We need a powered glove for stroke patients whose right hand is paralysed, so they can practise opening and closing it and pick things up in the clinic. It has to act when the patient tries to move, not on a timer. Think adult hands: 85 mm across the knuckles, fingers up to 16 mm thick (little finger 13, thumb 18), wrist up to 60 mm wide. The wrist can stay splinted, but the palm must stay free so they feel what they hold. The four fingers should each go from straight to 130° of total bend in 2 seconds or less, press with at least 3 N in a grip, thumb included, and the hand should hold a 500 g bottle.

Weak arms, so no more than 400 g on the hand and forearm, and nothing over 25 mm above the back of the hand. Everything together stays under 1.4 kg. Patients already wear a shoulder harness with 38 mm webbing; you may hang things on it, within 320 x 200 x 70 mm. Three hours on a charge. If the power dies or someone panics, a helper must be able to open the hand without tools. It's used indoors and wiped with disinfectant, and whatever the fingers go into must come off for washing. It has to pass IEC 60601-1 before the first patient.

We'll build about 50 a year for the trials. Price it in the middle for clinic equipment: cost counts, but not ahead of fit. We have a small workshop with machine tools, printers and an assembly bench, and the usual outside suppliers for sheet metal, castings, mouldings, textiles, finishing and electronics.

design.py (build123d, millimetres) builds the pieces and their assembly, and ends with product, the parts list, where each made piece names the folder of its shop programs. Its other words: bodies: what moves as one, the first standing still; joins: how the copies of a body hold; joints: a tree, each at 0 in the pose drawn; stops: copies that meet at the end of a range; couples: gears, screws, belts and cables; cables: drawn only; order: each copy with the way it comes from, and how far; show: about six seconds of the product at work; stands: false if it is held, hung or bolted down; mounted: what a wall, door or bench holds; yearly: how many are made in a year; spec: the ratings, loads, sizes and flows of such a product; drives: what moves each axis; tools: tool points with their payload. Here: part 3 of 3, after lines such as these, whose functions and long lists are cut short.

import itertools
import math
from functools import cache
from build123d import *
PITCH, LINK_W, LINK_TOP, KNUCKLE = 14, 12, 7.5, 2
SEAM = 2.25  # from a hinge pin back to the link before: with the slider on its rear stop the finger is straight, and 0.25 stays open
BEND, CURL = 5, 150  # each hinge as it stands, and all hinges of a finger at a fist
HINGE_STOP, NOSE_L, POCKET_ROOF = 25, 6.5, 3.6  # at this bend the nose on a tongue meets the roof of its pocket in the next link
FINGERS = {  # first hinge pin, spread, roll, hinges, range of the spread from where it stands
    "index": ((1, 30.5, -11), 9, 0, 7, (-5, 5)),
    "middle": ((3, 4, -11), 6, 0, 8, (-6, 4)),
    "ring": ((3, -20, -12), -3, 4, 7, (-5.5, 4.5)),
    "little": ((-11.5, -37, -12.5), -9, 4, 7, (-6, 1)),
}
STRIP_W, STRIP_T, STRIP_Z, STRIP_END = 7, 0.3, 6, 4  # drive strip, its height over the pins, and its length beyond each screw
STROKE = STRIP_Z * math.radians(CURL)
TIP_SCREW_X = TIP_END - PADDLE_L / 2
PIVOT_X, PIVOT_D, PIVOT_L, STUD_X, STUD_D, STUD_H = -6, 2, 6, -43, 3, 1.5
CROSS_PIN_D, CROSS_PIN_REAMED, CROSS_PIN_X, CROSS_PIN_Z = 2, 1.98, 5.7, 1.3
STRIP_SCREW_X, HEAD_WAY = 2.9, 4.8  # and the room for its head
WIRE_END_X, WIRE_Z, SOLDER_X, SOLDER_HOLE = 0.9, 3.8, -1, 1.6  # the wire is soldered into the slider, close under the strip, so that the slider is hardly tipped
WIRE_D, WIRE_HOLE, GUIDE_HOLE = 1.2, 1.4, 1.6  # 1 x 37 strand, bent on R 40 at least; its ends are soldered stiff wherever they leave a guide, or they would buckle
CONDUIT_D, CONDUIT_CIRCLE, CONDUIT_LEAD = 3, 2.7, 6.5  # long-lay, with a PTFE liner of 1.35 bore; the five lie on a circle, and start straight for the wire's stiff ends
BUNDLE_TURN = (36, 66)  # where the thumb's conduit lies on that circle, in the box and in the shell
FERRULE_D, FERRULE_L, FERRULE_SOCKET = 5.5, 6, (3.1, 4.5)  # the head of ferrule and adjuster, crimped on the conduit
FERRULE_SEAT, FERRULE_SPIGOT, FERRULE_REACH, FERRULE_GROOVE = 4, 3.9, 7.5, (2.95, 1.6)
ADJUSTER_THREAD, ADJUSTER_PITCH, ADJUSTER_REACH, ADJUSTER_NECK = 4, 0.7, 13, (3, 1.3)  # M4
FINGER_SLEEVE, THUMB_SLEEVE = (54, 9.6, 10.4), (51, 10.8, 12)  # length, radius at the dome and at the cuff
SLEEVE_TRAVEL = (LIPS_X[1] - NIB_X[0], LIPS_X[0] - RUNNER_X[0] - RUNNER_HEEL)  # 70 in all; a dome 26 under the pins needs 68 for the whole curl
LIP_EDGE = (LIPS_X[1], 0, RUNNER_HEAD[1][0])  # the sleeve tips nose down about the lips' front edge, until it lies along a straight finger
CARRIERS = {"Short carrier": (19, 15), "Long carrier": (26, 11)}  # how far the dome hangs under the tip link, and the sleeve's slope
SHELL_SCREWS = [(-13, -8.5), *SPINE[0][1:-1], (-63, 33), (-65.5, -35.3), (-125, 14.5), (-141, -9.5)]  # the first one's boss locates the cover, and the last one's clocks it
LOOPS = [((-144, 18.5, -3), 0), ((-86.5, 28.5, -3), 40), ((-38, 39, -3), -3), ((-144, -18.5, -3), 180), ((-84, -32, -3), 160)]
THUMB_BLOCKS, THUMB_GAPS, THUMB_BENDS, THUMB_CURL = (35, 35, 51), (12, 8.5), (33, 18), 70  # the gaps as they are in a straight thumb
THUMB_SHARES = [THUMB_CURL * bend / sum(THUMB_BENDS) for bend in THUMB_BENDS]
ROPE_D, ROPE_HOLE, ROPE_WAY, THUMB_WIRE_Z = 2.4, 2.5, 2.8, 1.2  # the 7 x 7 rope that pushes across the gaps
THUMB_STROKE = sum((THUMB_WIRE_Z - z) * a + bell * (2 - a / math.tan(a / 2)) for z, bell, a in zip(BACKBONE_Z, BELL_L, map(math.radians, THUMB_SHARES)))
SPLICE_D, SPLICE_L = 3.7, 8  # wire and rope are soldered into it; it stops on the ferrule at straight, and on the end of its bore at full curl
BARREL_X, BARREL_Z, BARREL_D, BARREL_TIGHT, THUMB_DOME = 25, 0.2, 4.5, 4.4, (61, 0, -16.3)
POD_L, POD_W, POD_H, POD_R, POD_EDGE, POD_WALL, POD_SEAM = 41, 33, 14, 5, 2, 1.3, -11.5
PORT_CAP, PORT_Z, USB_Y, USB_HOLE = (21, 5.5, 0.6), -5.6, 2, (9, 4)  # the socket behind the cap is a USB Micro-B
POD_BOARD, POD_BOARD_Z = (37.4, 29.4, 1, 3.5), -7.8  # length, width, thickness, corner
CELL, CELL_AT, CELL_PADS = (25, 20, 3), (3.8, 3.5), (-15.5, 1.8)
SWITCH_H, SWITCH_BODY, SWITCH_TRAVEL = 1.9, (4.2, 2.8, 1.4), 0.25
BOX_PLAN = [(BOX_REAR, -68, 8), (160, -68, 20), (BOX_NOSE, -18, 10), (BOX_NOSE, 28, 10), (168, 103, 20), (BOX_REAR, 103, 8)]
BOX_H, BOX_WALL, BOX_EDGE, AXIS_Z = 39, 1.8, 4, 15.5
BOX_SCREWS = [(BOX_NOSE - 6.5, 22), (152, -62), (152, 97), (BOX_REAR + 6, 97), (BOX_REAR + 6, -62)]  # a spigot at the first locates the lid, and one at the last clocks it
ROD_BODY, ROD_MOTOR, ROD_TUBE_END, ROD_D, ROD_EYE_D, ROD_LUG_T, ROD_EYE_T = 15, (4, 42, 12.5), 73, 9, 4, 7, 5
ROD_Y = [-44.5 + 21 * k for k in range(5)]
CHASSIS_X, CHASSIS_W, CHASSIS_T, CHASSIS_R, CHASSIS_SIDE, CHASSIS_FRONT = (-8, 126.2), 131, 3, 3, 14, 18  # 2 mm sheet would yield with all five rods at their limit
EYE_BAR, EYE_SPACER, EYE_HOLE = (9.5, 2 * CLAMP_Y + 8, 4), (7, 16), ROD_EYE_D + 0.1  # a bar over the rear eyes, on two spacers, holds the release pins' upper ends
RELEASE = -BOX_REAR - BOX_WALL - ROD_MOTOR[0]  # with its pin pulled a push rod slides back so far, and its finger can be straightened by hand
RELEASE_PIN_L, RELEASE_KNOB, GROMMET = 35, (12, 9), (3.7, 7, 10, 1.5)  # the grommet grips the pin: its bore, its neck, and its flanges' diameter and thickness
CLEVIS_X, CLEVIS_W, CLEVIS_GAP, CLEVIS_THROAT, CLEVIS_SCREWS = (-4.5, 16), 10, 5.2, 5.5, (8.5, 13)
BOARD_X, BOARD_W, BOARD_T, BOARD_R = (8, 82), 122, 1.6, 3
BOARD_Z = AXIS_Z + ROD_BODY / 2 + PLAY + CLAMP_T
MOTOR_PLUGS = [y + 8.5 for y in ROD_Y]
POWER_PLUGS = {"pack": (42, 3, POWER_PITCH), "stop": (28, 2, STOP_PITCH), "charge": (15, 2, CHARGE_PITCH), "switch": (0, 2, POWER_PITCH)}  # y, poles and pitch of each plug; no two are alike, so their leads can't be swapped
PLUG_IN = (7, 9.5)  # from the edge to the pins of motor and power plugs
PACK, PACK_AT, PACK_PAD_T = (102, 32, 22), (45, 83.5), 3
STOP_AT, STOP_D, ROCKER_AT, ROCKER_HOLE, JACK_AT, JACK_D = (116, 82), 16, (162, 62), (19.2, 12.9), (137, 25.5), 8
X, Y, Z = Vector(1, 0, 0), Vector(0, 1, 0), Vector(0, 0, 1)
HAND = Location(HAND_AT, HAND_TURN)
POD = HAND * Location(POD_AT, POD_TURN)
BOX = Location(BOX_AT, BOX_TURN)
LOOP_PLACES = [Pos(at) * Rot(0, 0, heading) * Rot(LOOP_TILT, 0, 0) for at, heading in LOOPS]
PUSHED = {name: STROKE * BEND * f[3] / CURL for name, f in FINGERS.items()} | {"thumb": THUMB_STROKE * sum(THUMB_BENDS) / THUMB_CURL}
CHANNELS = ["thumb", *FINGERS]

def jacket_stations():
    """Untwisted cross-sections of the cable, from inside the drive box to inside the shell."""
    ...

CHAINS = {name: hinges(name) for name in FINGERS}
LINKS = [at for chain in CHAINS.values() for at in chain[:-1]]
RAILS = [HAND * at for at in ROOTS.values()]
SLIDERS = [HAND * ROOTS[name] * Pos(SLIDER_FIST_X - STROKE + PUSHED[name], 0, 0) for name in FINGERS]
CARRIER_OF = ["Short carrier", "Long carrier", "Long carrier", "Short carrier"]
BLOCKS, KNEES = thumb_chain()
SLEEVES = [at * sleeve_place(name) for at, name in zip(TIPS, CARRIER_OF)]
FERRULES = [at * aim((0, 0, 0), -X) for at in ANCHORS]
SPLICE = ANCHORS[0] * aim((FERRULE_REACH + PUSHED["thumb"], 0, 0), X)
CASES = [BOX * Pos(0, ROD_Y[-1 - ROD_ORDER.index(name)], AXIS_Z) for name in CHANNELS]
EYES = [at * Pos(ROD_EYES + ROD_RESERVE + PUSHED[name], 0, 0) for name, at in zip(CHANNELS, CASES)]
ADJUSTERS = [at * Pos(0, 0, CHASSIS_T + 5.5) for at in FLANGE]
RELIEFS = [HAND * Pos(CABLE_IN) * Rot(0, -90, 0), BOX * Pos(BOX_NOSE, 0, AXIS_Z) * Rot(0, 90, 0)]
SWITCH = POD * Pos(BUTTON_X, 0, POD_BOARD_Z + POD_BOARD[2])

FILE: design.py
# ---------------------------------------------------------------- the product
def spot(at, x=0, y=0, z=0):
    return [round(v, 3) for v in (at * Pos(x, y, z)).position]


def way(at, direction):
    return [round(v, 5) for v in (at * Pos(direction)).position - at.position]


def made(name, material, finish, **more):
    return {name: {"folder": name.lower().replace(" ", "_"), "material": material, "finish": finish, **more}}


def copies(name, count, first=1):
    return [f"{name}-{k}" for k in range(first, first + count)]


def put(names, at=Location(), direction=Z, travel=30):
    return {"put": [names] if isinstance(names, str) else names, "from": way(at, direction), "travel": travel}


def group(name, steps, at, direction, travel):
    return [{"group": name, "steps": steps}, put("@" + name, at, direction, travel)]


def threaded(*names):
    return {"put": list(names), "in_place": "threaded"}


def thread(male, d, pitch, start, end):
    return {"male": male, "d": d, "pitch": pitch, "from": list(start), "to": list(end)}


def knot(body, at, point, direction):
    return [body, spot(at, *point), way(at, Vector(direction).normalized())]


def swerve(a, b):
    """Two knots, and the one between them at which two arcs meet."""
    (start, out), (end, into) = ((Vector(k[1]), Vector(k[2])) for k in (a, b))
    chord, both = end - start, out + into
    reach = chord.length**2 / (chord.dot(both) + math.sqrt(chord.dot(both) ** 2 + (4 - both.length**2) * chord.length**2))
    first, second = start + out * reach, end - into * reach
    return [a, knot("frame", Location(), (first + second) / 2, second - first), b]


WHITE, BLACK, STEEL, LEAF_STEEL = "#f2f2ee plastic", "#1c1c1e plastic", "stainless steel", "stainless spring steel 301"
PUSH_ROD = "linear actuator 12 V 7 W, 25 mm stroke, 120 N at 10 mm/s and 0.5 A, stall 1.2 A, self-locking lead screw, with potentiometer and end switches"
TACT_SWITCH = "tactile switch KMR241G, 4.2 x 2.8, 4 N, 32 V 50 mA, with return spring"
pieces = {}
for name in ("Cover", "Base", "Thumb root", "Thumb middle", "Thumb tip", "Pod shell", "Pod floor", "Button", "Tray", "Lid"):
    pieces |= made(name, "PA12", WHITE)
for name in ("Root rail", "Link", "Tip link"):
    pieces |= made(name, "PA12", "#e9e7dc plastic")
for name in ("Short carrier", "Long carrier", "Runner", "Loop seat", "Thumb mount", "Thumb pad", "Buckle", "Clamp bar", "Guide bar"):
    pieces |= made(name, "PA12", BLACK)
for name in ("Long backbone", "Short backbone"):
    pieces |= made(name, LEAF_STEEL, STEEL, flexible=True)
for name in ("Liner", "Support pad", "Pack pad", "Button pad"):
    pieces |= made(name, "foam", "#2a2a2d foam")
for name in ("Ferrule", "Adjuster", "Wire barrel", "Clevis pin"):
    pieces |= made(name, "stainless steel 303", STEEL)
for name in ("Finger sleeve", "Little sleeve", "Thumb sleeve"):
    pieces |= made(name, "silicone", "#101012 plastic")
pieces |= (made("Loop", "PA12", "#8e8e90 plastic") | made("Wrist support", "PA12", "#38383b plastic") | made("Strain relief", "rubber EPDM", "#23262e rubber")
           | made("Port cap", "silicone", "#b4b0b0 plastic") | made("Slider", "brass C360", "brass") | made("Tip plate", LEAF_STEEL, STEEL) | made("Guard plate", LEAF_STEEL, STEEL)
           | made("Electrode", "stainless steel 316", STEEL) | made("Chassis", "aluminium 5052-H32", "aluminium") | made("Eye bar", "aluminium 5052-H32", "aluminium")
           | made("Clevis", "aluminium 6061-T6", "aluminium") | made("Splice", "brass C360", "brass") | made("Drive board", "FR4", "green") | made("Pod board", "FR4", "green"))
pieces["Adjuster"]["threads"] = [thread(True, ADJUSTER_THREAD, ADJUSTER_PITCH, (0, 0, -ADJUSTER_NECK[1]), (0, 0, -ADJUSTER_REACH))]
pieces |= {name: {"bought": size} for name, size in {
    "Shell screw": "TAPPING 2.2x9.5", "Mount screw": "TAPPING 2.2x6.5", "Lid screw": "TAPPING 2.9x13", "Strip screw": "ISO7045 M2x4",
    "Wire screw": "ISO4026 M3x4", "Clevis screw": "ISO4026 M3x4", "Electrode screw": "ISO7045 M2x4", "Chassis screw": "ISO7380 M3x8",
    "Eye screw": "ISO7045 M3x25", "Board screw": "ISO7045 M3x25", "Tip insert": "INSERT M3x4", "Adjuster nut": "ISO4035 M4",
    "Small clinch nut": "CLINCH M3", "Clevis clip": "DIN6799 3.2", "Socket nut": "ISO4035 M8x1",
    "Power switch": "SWITCH rocker", "Charge socket": "JACK 5.5x2.1"}.items()}
pieces |= {name: {"bought": size, "finish": STEEL} for name, size in {"Slider pin": "ISO2338 2x10", "Tip screw": "ISO7380 M3x8"}.items()}
pieces |= {name: {"bought": f"grooved pin {size}", "material": "stainless steel 303", "finish": STEEL} for name, size in {
    "Hinge pin": "DIN 1472 1.5 x 12", "Loop pin": "DIN 1473 1.5 x 18", "Band pin": "DIN 1473 2 x 24",
    "Backbone pin": "DIN 1473 1.5 x 4", "Ferrule pin": "DIN 1473 1.5 x 6"}.items()}

pieces |= {
    "Actuator case": {"bought": PUSH_ROD, "finish": "black plastic", "grams": 52},
    "Actuator rod": {"bought": PUSH_ROD, "finish": "aluminium", "grams": 10},
    "Battery pack": {"bought": "lithium polymer battery pack 11.1 V 2000 mAh with protection, balancer and 10 k thermistor", "finish": "blue plastic", "grams": 145},
    "Pod cell": {"bought": "lithium polymer cell 302025, 3.7 V 110 mAh, with protection and thermistor", "finish": "aluminium", "grams": 3},
    "Stop button": {"bought": "emergency stop switch 16 mm, latching, normally closed, 24 V 5 A", "finish": "red plastic", "grams": 14, "threads": [thread(True, STOP_D, 1, (0, 0, 0), (0, 0, -10))]},
    "Stop nut": {"bought": "panel nut M16x1", "finish": "black plastic", "grams": 1, "threads": [thread(False, STOP_D, 1, (0, 0, 0), (0, 0, 3))]},
    "Pivot pin": {"bought": "coiled spring pin ISO 8751 2 x 6, light duty", "material": "stainless spring steel 301", "finish": STEEL},
    "Eye spacer": {"bought": "round spacer 3.2 x 7 x 16", "material": "aluminium 6061-T6", "finish": "aluminium"},
    "Release pin": {"bought": "pull pin 4 x 35, stainless, with plastic knob", "finish": "yellow plastic", "grams": 4},
    "Grommet": {"bought": "rubber grommet 3.7 x 7, for a 1.8 panel", "material": "rubber EPDM", "finish": "black rubber"},
    "Pod switch": {"bought": TACT_SWITCH, "finish": STEEL, "grams": 0.04},
    "Switch plunger": {"bought": TACT_SWITCH, "finish": "black plastic", "grams": 0.01},
    "Light pipe": {"bought": "press-fit light pipe 1.6 x 5", "material": "PC", "finish": "#77777a plastic", "grams": 0.02},
    "Jacket": {"bought": "rubber cable sleeving 12 x 9.4, cut to length", "material": "rubber EPDM", "finish": "#23262e rubber"},
    "Forearm strap": {"bought": "hook-and-loop strap 20 mm, cut to length", "material": "fabric", "finish": "#121318 fabric"},
    "Wrist strap": {"bought": "hook-and-loop strap 20 mm, cut to length", "material": "fabric", "finish": "#121318 fabric"},
    "Band": {"bought": "woven hook-and-loop watch band 20 mm", "material": "fabric", "finish": "#232355 fabric"},
}

bodies, joints, couples, stops, cables, tools, finger_steps = {"frame": []}, [], [], [], [], [], []
# Every machine screw that moves with a finger or a rod (strip, wire, tip and clevis screws) is set with thread locker.
joins = [["Liner-1", "Base-1", "glue"], ["Support pad-1", "Wrist support-1", "glue"],  # self-adhesive, and renewed for each wearer
         ["Wrist support-1", "Forearm strap-1", "glue"],  # a self-adhesive hook patch on the support grips the strap
         ["Forearm strap-1", "Loop-4", "tie"], ["Wrist strap-1", "Loop-5", "tie"],  # folded round these loops' bars and sewn; their other ends close by hook and loop
         *[[f"Loop pin-{k}", f"{eye}-{k}", "press"] for k in range(1, len(LOOPS) + 1) for eye in ("Loop", "Loop seat")],
         *[[pin, "Base-1", "press"] for pin in copies("Pivot pin", len(FINGERS))],
         *[["Jacket-1", end, "glue"] for end in copies("Strain relief", 2)],
         ["Thumb pad-1", "Thumb middle-1", "glue"], *[[piece, "Thumb tip-1", "press"] for piece in ("Thumb sleeve-1", "Wire barrel-1")],
         *[[pin, "Thumb root-1", "press"] for pin in copies("Ferrule pin", 2)],
         *[[pin, piece, "press"] for piece, first, count in (("Thumb root-1", 1, 2), ("Thumb mount-1", 1, 2), ("Thumb middle-1", 3, 4), ("Thumb pad-1", 3, 2), ("Thumb tip-1", 7, 2))
           for pin in copies("Backbone pin", count, first)],
         ["Pod floor-1", "Pod shell-1", "snap"], ["Light pipe-1", "Pod shell-1", "press"], ["Pod cell-1", "Pod floor-1", "glue"], ["Pod switch-1", "Pod board-1", "solder"],
         *[[pin, "Pod shell-1", "press"] for pin in copies("Band pin", 2)],
         ["Buckle-1", "Band-1", "sew"],  # the tail's end is sewn to the slide
         *[[nut, "Chassis-1", "press"] for nut in copies("Small clinch nut", 10)],
         *[[f"Clevis clip-{k}", f"Clevis pin-{k}", "snap"] for k in range(1, 6)], *[[piece, "Lid-1", "snap"] for piece in ("Power switch-1", *copies("Grommet", 5))],
         ["Pack pad-1", "Battery pack-1", "glue"], ["Button pad-1", "Button-1", "glue"]]

# Fingers. No conduit turns more than 290 degrees, so at a friction of 0.08 a rod's 120 N leave 80 N in the strip: 0.48 N m at each hinge, 6 N at 80 mm.
done, plug_steps = 0, []
for n, (name, (_, _, _, count, spread)) in enumerate(FINGERS.items(), 1):
    rail_at, slider_at, chain, sleeve_at = RAILS[n - 1], SLIDERS[n - 1], CHAINS[name], SLEEVES[n - 1]
    slide, travel, sleeve, runner_name = f"{name} slider", [-PUSHED[name], STROKE - PUSHED[name]], f"{name} sleeve", f"Runner-{n}"
    carrier_name, sleeve_name = f"{CARRIER_OF[n - 1]}-{CARRIER_OF[:n].count(CARRIER_OF[n - 1])}", "Little sleeve-1" if name == "little" else f"Finger sleeve-{n}"
    cross_pins, lock_pins = copies("Slider pin", 2, 2 * n - 1), copies("Ferrule pin", 2, 2 * n + 1)
    links = [f"{name} root", *[f"{name} link {k}" for k in range(1, count)], f"{name} tip"]
    link_names = [f"Root rail-{n}", *copies("Link", count - 1, done + 1), f"Tip link-{n}"]
    guards, pins = [f"Guard plate-{len(LINKS) + n}", *copies("Guard plate", count - 1, done + 1)], [*copies("Hinge pin", count - 1, done + 1), f"Hinge pin-{len(LINKS) + n}"]
    done += count - 1
    bodies |= {links[0]: [link_names[0], guards[0], f"Ferrule-{n + 1}", *lock_pins], slide: [f"Slider-{n}", f"Strip screw-{n}", *cross_pins]}
    bodies |= {body: [link_names[k], pins[k - 1], *guards[k:k + 1]] for k, body in enumerate(links) if k} | {sleeve: [runner_name, sleeve_name]}
    bodies[links[-1]] += [carrier_name, f"Tip insert-{n}", f"Tip plate-{n}", f"Tip screw-{n}"]
    joints += [{"name": f"{name} spread", "type": "hinge", "on": "frame", "moves": links[0], "at": spot(rail_at, PIVOT_X), "axis": way(rail_at, Z), "range": list(spread), "holds_by": [f"Pivot pin-{n}", f"Root rail-{n}"]},
               {"name": slide, "type": "slide", "on": links[0], "moves": slide, "at": spot(slider_at, z=CROSS_PIN_Z), "axis": way(rail_at, X), "range": travel}]
    stops += [{"joint": f"{name} spread", "at": end, "between": [f"Root rail-{n}", "Base-1"]} for end in spread]
    couples.append({"follows": slide, "drive": name, "ratio": 1, "cable": True})
    joins += [[pin, f"Slider-{n}", "press"] for pin in cross_pins] + [[pin, f"Root rail-{n}", "press"] for pin in lock_pins]
    joins += [[f"Tip insert-{n}", carrier_name, "press"], [sleeve_name, runner_name, "overmould"]]
    steps = [{"put": [link_names[0]]}, put(f"Slider-{n}", rail_at), put(cross_pins, rail_at, Y)]  # the slider comes with its wire soldered in
    for k, (before, at) in enumerate(zip([rail_at, *chain], chain), 1):
        joints.append({"name": f"{name} {k}", "type": "hinge", "on": links[k - 1], "moves": links[k], "at": spot(at), "axis": way(at, Y), "range": [-BEND, HINGE_STOP - BEND]})
        stops.append({"joint": f"{name} {k}", "at": HINGE_STOP - BEND, "between": link_names[k - 1:k + 1]})
        couples.append({"follows": f"{name} {k}", "drive": slide, "ratio": CURL / count / STROKE, "cable": True})
        joins += [[pins[k - 1], link_names[k], "press"], [guards[k - 1], link_names[k - 1], "press"]]
        steps += [put(guards[k - 1], before, X, 15), put(link_names[k], at, X, 20), put(pins[k - 1], at, Y)]
    tip = chain[-1]
    joints.append({"name": sleeve, "type": "turn-slide", "on": links[-1], "moves": sleeve, "at": spot(sleeve_at, *LIP_EDGE), "axis": way(sleeve_at, X), "about": way(sleeve_at, Y),
                   "range": {"slide": list(SLEEVE_TRAVEL), "turn": [0, CARRIERS[CARRIER_OF[n - 1]][1]]}, "after": {name: -PUSHED[name]}, "holds_by": "load", "posed": True})
    moulded = [{"put": [runner_name]}, {"put": [sleeve_name], "in_place": "poured"}]
    steps += [put(f"Strip screw-{n}", rail_at),  # before it the drive strip is fed in from the tip; the tip screw takes its other hole
              *group(f"{name} carrier", [{"put": [carrier_name]}, put(f"Tip insert-{n}", tip), *group(sleeve, moulded, sleeve_at, -X, 25)], tip, -Z, 8),
              put(f"Tip plate-{n}", tip), put(f"Tip screw-{n}", tip)]
    finger_steps += group(f"{name} finger", steps, rail_at, Z, 40)
    plug_steps += [put(f"Ferrule-{n + 1}", rail_at, -X, 10), put(lock_pins, rail_at)]
    tools.append({"on": sleeve_name, "at": spot(sleeve_at, z=-FINGER_SLEEVE[1]), "payload_kg": 0.125})
    cables.append({"d": STRIP_T, "finish": STEEL, "through": [knot(slide, slider_at, (STRIP_SCREW_X, 0, STRIP_Z), X), knot(links[0], rail_at, (-PITCH / 2, 0, STRIP_Z), X),
                   *[knot(body, at, (PITCH / 2 - SEAM, 0, STRIP_Z), X) for body, at in zip(links[1:], chain)], knot(links[-1], tip, (TIP_SCREW_X, 0, STRIP_Z), X)]})

THUMB_LINKS, THUMB_TRAVEL = ["frame", "thumb middle", "thumb tip"], [-PUSHED["thumb"], THUMB_STROKE - PUSHED["thumb"]]
bodies |= {"thumb slider": ["Splice-1"], "thumb middle": ["Thumb middle-1", "Long backbone-1", "Thumb pad-1", *copies("Backbone pin", 4, 3)],
           "thumb tip": ["Thumb tip-1", "Short backbone-1", "Wire barrel-1", *copies("Wire screw", 2), "Thumb sleeve-1", *copies("Backbone pin", 2, 7)]}
joints.append({"name": "thumb slider", "type": "slide", "on": "frame", "moves": "thumb slider", "at": spot(SPLICE), "axis": way(SPLICE, Z), "range": THUMB_TRAVEL})
stops += [{"joint": "thumb slider", "at": end, "between": ["Splice-1", piece]} for end, piece in zip(THUMB_TRAVEL, ("Ferrule-1", "Thumb root-1"))]
couples.append({"follows": "thumb slider", "drive": "thumb", "ratio": 1, "cable": True})
for k, (knee, bend, share, leaf_name) in enumerate(zip(KNEES, THUMB_BENDS, THUMB_SHARES, ("Long backbone-1", "Short backbone-1")), 1):
    joints.append({"name": f"thumb {k}", "type": "hinge", "on": THUMB_LINKS[k - 1], "moves": THUMB_LINKS[k], "at": spot(knee), "axis": way(knee, Y), "range": [-bend, share - bend], "flexes": leaf_name})
    couples.append({"follows": f"thumb {k}", "drive": "thumb slider", "ratio": share / THUMB_STROKE, "cable": True})
tools.append({"on": "Thumb tip-1", "at": spot(BLOCKS[2] * Pos(THUMB_DOME), z=-THUMB_SLEEVE[1]), "payload_kg": 0.25})

bodies |= {"button": ["Button-1", "Button pad-1", "Switch plunger-1"], "port cap": ["Port cap-1"]}
joints.append({"name": "port cap", "type": "slide", "on": "frame", "moves": "port cap", "at": spot(POD, POD_L / 2, USB_Y, PORT_Z), "axis": way(POD, X), "range": [0, 10],
               "loose": True, "holds_by": ["Port cap-1", "Pod shell-1"]})
joints.append({"name": "button", "type": "slide", "on": "frame", "moves": "button", "at": spot(SWITCH, z=SWITCH_H), "axis": way(POD, -Z), "range": [0, SWITCH_TRAVEL],
               "holds_by": ["Pod switch-1", "Switch plunger-1"]})
stops += [{"joint": "button", "at": 0, "between": ["Button-1", "Pod shell-1"]}, {"joint": "button", "at": SWITCH_TRAVEL, "between": ["Switch plunger-1", "Pod switch-1"]}]

# Push rods, and each one's wire and conduit from the box through the jacket to its ferrule
drives, rod_steps, adjuster_steps, JACKET_STATIONS = [], [], [], jacket_stations()
PLUG_Z = BOARD_Z + BOARD_T + 2.5
for n, (name, case_at, eye, adjuster_at, ferrule_at) in enumerate(zip(CHANNELS, CASES, EYES, ADJUSTERS, FERRULES), 1):
    ram, housing, pull, stroke = f"{name} rod", f"{name} release", f"{name} pin", THUMB_STROKE if name == "thumb" else STROKE
    clamps, seats = copies("Clevis screw", 2, 4 * n - 3), copies("Clevis screw", 2, 4 * n - 1)
    bodies |= {pull: [f"Release pin-{n}"], housing: [f"Actuator case-{n}"], ram: [f"Actuator rod-{n}", f"Clevis-{n}", f"Clevis pin-{n}", f"Clevis clip-{n}", *clamps, *seats]}
    joints += [{"name": pull, "type": "slide", "on": "frame", "moves": pull, "at": spot(case_at), "axis": way(BOX, Z), "range": [0, RELEASE_PIN_L], "comes_out": True, "holds_by": [f"Release pin-{n}", f"Grommet-{n}"]},
               {"name": housing, "type": "slide", "on": "frame", "moves": housing, "at": spot(case_at, ROD_MOTOR[1]), "axis": way(BOX, -X), "range": [0, RELEASE], "after": {pull: RELEASE_PIN_L},
                "holds_by": [f"Release pin-{n}", f"Actuator case-{n}"]},
               {"name": name, "type": "slide", "on": housing, "moves": ram, "at": spot(case_at, ROD_TUBE_END), "axis": way(BOX, X), "range": [-PUSHED[name], stroke - PUSHED[name]]}]
    if name in FINGERS:
        joints[-1]["after"] = {f"{name} sleeve.slide": SLEEVE_TRAVEL[1]}  # the wearer's finger runs the sleeve forward as it curls
    stops += [{"joint": housing, "at": end, "between": [f"Actuator case-{n}", piece]} for end, piece in ((0, "Guide bar-1"), (RELEASE, "Tray-1"))]
    drives.append({"joint": name, "by": [f"Actuator case-{n}", f"Actuator rod-{n}"], "rated": 120, "peak": 140, "speed": 10})  # the bridge's current limit caps the peak
    rod_steps += group(ram, [{"put": [f"Actuator case-{n}", f"Actuator rod-{n}"]}, *group(f"{name} clevis", [{"put": [f"Clevis-{n}"]}, put(seats, BOX, -Z)], BOX, X, 30),
                             put(f"Clevis pin-{n}", BOX, -Z), put(f"Clevis clip-{n}", BOX, -X, 10)], BOX, Z, 40)
    adjuster_steps += [*group(f"adjuster {n}", [{"put": [f"Adjuster-{n}"]}, put(f"Adjuster nut-{n}", BOX, -X)], BOX, X, 10), put(f"Adjuster nut-{n + 5}", BOX, -X, 7), put(clamps, BOX)]
    twist = (BUNDLE_TURN[1] - BUNDLE_TURN[0]) / (len(JACKET_STATIONS) - 1)
    bundle = [knot("frame", at * Rot(0, 0, 72 * (1 - n) + BUNDLE_TURN[0] + k * twist), (CONDUIT_CIRCLE, 0, 0), -Z) for k, at in enumerate(JACKET_STATIONS)]
    anchor, lead = ("frame", 0) if name == "thumb" else (f"{name} root", CONDUIT_LEAD)
    run = [*swerve(knot("frame", adjuster_at, (0, 0, FERRULE_L + CONDUIT_LEAD), Z), bundle[0]), *bundle[1:-1], *swerve(bundle[-1], knot(anchor, ferrule_at, (0, 0, FERRULE_L + lead), -Z))]
    socket = FERRULE_L - FERRULE_SOCKET[1]
    cables.append({"d": CONDUIT_D, "finish": STEEL, "through": [knot("frame", adjuster_at, (0, 0, socket), Z), *run, knot(anchor, ferrule_at, (0, 0, socket), -Z)]})
    if name == "thumb":
        end = knot("thumb slider", SPLICE, (0, 0, SPLICE_L / 2), Z)
        gaps = [knot(body, at, (x, 0, THUMB_WIRE_Z), X) for body, at, xs in zip(THUMB_LINKS, BLOCKS, ([THUMB_BLOCKS[0]], [0, THUMB_BLOCKS[1]], [0])) for x in xs]
        cables.append({"d": ROPE_D, "finish": STEEL, "through": [end, *gaps, knot("thumb tip", BLOCKS[2], (BARREL_X + 3.5, 0, BARREL_Z), X)]})
    else:
        end = knot(f"{name} slider", SLIDERS[n - 2], (WIRE_END_X, 0, WIRE_Z), X)
    cables.append({"d": WIRE_D, "finish": STEEL, "through": [knot(ram, eye, (CLEVIS_THROAT + 1, 0, 0), X), *run, knot(anchor, ferrule_at, (0, 0, -FERRULE_REACH), -Z), end]})
    beside, rise = MOTOR_PLUGS[0] - ROD_Y[0], PLUG_Z - AXIS_Z  # the motor's cable has a loop for the release
    cables.append({"d": 1.1, "finish": "grey plastic", "through": [knot(housing, case_at, (ROD_MOTOR[0], beside, 0), -X), knot(housing, case_at, (-ROD_MOTOR[0], beside, 0), -X),
                   knot("frame", case_at, (-RELEASE + 4, beside, rise / 2), Z), knot("frame", case_at, (-EYE_BAR[0] / 2 - 2, beside, rise), X), knot("frame", case_at, (BOARD_X[0] + PLUG_IN[0], beside, rise), X)]})

# Supply rails
#   11.1 V, 3.2 A at most: battery pack > plug > 4 A fuse > power switch, in AWG 22.
#   Charging: an 18 V medical mains adapter > socket > plug > 1.5 A fuse > charger on the board, 1 A and 12.6 V, which reads the pack's thermistor on a third wire.
#   Motor rail 11.1 V, 5 x 1.2 A at stall, limited to 0.58 A: from the switched rail through the normally closed stop button to five H-bridges.
#   3.3 V, 0.1 A: regulator on the switched rail, for the radio controller and the five potentiometers.
#   Pod, 3.7 V, 15 mA: cell > 3 V regulator > amplifier and radio; charged off the arm from a medical USB adapter, and it doesn't measure meanwhile. The electrodes are screwed to its board.
# Each push rod has one flat five-core cable to its keyed plug: two motor leads, and both ends and the wiper of the potentiometer.
# The rods lock themselves, so there is no brake; without power, the release pins on the lid free the hand, but under full load they jam, and still need levers. The pod reports by radio, and no current reaches the hand.
LEAD_COLOURS = ("red plastic", "black plastic", "yellow plastic")  # yellow: the pack's thermistor
for pin, colour in enumerate(LEAD_COLOURS):
    side = 1 - 2 * pin
    far_ends = {  # from the board's front edge to each part's terminal
        "pack": [((PACK_AT[0] + PACK[0] / 2 + 6 + 2 * pin, 58, 26), Y), ((PACK_AT[0] + PACK[0] / 2, PACK_AT[1] - 10 + 2.5 * pin, 20), -X)],
        "charge": [((JACK_AT[0] - 1.5 * side, 66, JACK_AT[1]), Y), ((JACK_AT[0] - 1.5 * side, BOX_PLAN[4][1] - 13, JACK_AT[1]), Y)],
        "switch": [((ROCKER_AT[0] - 3.5 * side, ROCKER_AT[1] - 2.4, BOX_H - 15), Y)],
        "stop": [((STOP_AT[0] - 3 * side, CHASSIS_W / 2 - 8, 22), Y), ((STOP_AT[0] - 3 * side, STOP_AT[1] - 1.4, BOX_H - 24), Y)]}
    for name, (y, poles, pitch) in POWER_PLUGS.items():
        if pin < poles:
            plug = [((BOARD_X[1] + x, y + ((poles - 1) / 2 - pin) * pitch, PLUG_Z), X) for x in (-PLUG_IN[1], 4)]
            cables.append({"d": 1.3, "finish": colour, "through": [knot("frame", BOX, *point) for point in plug + far_ends[name]]})
for side, colour in zip((1, -1), LEAD_COLOURS):
    pad = (CELL_PADS[0], side * CELL_PADS[1], POD_BOARD_Z)
    cables.append({"d": 0.6, "finish": colour, "through": [knot("frame", POD, (CELL_AT[0] - CELL[0] / 2, pad[1], POD_WALL - POD_H + CELL[2] / 2), -X), knot("frame", POD, pad, Z)]})

thumb_steps = [{"put": ["Thumb middle-1"]}, put("Short backbone-1", BLOCKS[1], X), put("Long backbone-1", BLOCKS[1], -Z, 10), put(copies("Backbone pin", 4, 3), BLOCKS[1], -Z), put("Thumb pad-1", BLOCKS[1], -Z, 10),
               put("Thumb tip-1", BLOCKS[2], X), put(copies("Backbone pin", 2, 7), BLOCKS[2], -Z), put("Thumb root-1", BLOCKS[0], Z, 10), put(copies("Backbone pin", 2), BLOCKS[0], -Z),
               put("Wire barrel-1", BLOCKS[2], Y), put("Splice-1", BLOCKS[0], -X), put("Wire screw-1", BLOCKS[2], Y), put("Wire screw-2", BLOCKS[2], -Y), put("Thumb sleeve-1", BLOCKS[2], X),
               put("Ferrule-1", BLOCKS[0], -X), put(copies("Ferrule pin", 2), BLOCKS[0]), put("Thumb mount-1", BLOCKS[0], -Z, 8), put(copies("Mount screw", 2), BLOCKS[0], -Z, 15)]
cover_steps = [{"put": ["Cover-1"]}]
for k, at in enumerate(LOOP_PLACES, 1):
    cover_steps += group(f"loop {k}", [{"put": [f"Loop seat-{k}"]}, put(f"Loop-{k}", HAND * at, Y), put(f"Loop pin-{k}", HAND * at, X)], HAND * at, -Z, 20)
chassis_steps = [{"put": ["Chassis-1"]}, put(copies("Small clinch nut", 4), BOX), put(copies("Small clinch nut", 6, 5), BOX, -Z), *rod_steps,
                 put(copies("Eye spacer", 2), BOX), put("Eye bar-1", BOX), put(copies("Eye screw", 2), BOX), put(["Clamp bar-1", "Guide bar-1"], BOX), put("Drive board-1", BOX), put(copies("Board screw", 4), BOX)]
lid_steps = [{"put": ["Lid-1"]}, put("Stop button-1", BOX), put("Stop nut-1", BOX, -Z), put("Power switch-1", BOX), put(copies("Grommet", 5), BOX), put("Charge socket-1", BOX, Y), put("Socket nut-1", BOX, -Y, 12)]
pod_inside = [{"put": ["Pod floor-1"]}, put(copies("Electrode", 3), POD, -Z), put("Pod cell-1", POD), put("Pod board-1", POD), put(["Pod switch-1", "Switch plunger-1"], POD), put(copies("Electrode screw", 3), POD)]
pod_steps = [{"put": ["Pod shell-1"]}, put("Light pipe-1", POD), put("Button-1", POD, -Z), put("Button pad-1", POD, -Z), *group("pod inside", pod_inside, POD, -Z, 20), put("Port cap-1", POD, X, 10),
             put(copies("Band pin", 2), POD, X), threaded("Band-1"), {"put": ["Buckle-1"], "along": "Band-1"}]


def hand_at(curl, sleeves):
    """The move that curls each finger to so many degrees, with its sleeve where the wearer's finger takes it."""
    return {name: STROKE * curl / CURL - PUSHED[name] for name in FINGERS} | {f"{name} sleeve.slide": sleeves for name in FINGERS}


OPEN = hand_at(1, SLEEVE_TRAVEL[0] + 1) | {"thumb": 0.1 - PUSHED["thumb"]}
product = {
    "name": "Five-finger hand exoskeleton",
    "yearly": 50,  # a clinical-trial series
    "pieces": pieces, "bodies": bodies, "joins": joins, "joints": joints, "couples": couples, "stops": stops, "drives": drives, "tools": tools, "cables": cables,
    "order": [
        {"put": ["Base-1"]}, put(copies("Pivot pin", 4), HAND), *finger_steps,
        # The cable is made up on the bench, with ferrules and adjusters crimped on. They plug in over the wires, so a finger or the cable is changed without cutting or crimping.
        *group("cable", [{"put": ["Jacket-1"]}, put("Strain relief-1", RELIEFS[0], -Z), put("Strain relief-2", RELIEFS[1], -Z)], HAND, Z, 30),
        *plug_steps, *group("thumb", thumb_steps, HAND, -Z, 30), put(copies("Mount screw", 2, 3), HAND, -Z, 20),  # the thumb's ferrule hangs out of the base when it is plugged in
        *group("cover", cover_steps, HAND, Z, 30), put(copies("Shell screw", len(SHELL_SCREWS)), HAND, -Z, 20), put("Liner-1", HAND, -Z, 6),
        threaded("Forearm strap-1"), *group("support", [{"put": ["Wrist support-1"]}, put("Support pad-1", HAND)], HAND, -X, 110), threaded("Wrist strap-1"),
        *group("tray", [{"put": ["Tray-1"]}, *group("chassis", chassis_steps, BOX, Z, 50), put(copies("Chassis screw", 4), BOX, -Z), put("Battery pack-1", BOX), put("Pack pad-1", BOX)], BOX, -Z, 30),
        *adjuster_steps, *group("lid", lid_steps, BOX, Z, 40), put(copies("Lid screw", len(BOX_SCREWS)), BOX, -Z), put(copies("Release pin", 5), BOX, Z, 40),
        *group("pod", pod_steps, POD, -X, 40),
    ],
    "show": [
        {"move": OPEN, "seconds": 1},
        {"move": hand_at(70, 14) | {"thumb": 0.3}, "seconds": 1.3},
        {"move": OPEN, "seconds": 1},
        {"move": hand_at(110, 36), "seconds": 1.5},
        {"move": dict.fromkeys(hand_at(0, 0), 0), "seconds": 1.2},
        {"move": {"thumb": 0}, "seconds": 0.6},
    ],
    "stands": False,  # it is worn
    "mounted": ["Liner-1", "Band-1"],
    "spec": {"grams": 1375, "volts": 11.1, "watts": 6, "run_hours": 3,
             "work": [{"drive": name, "by": "motor", "out": f"{name} slider", "travel": round(STROKE, 1), "newtons": 80, "rated": 120} for name in FINGERS]},
}
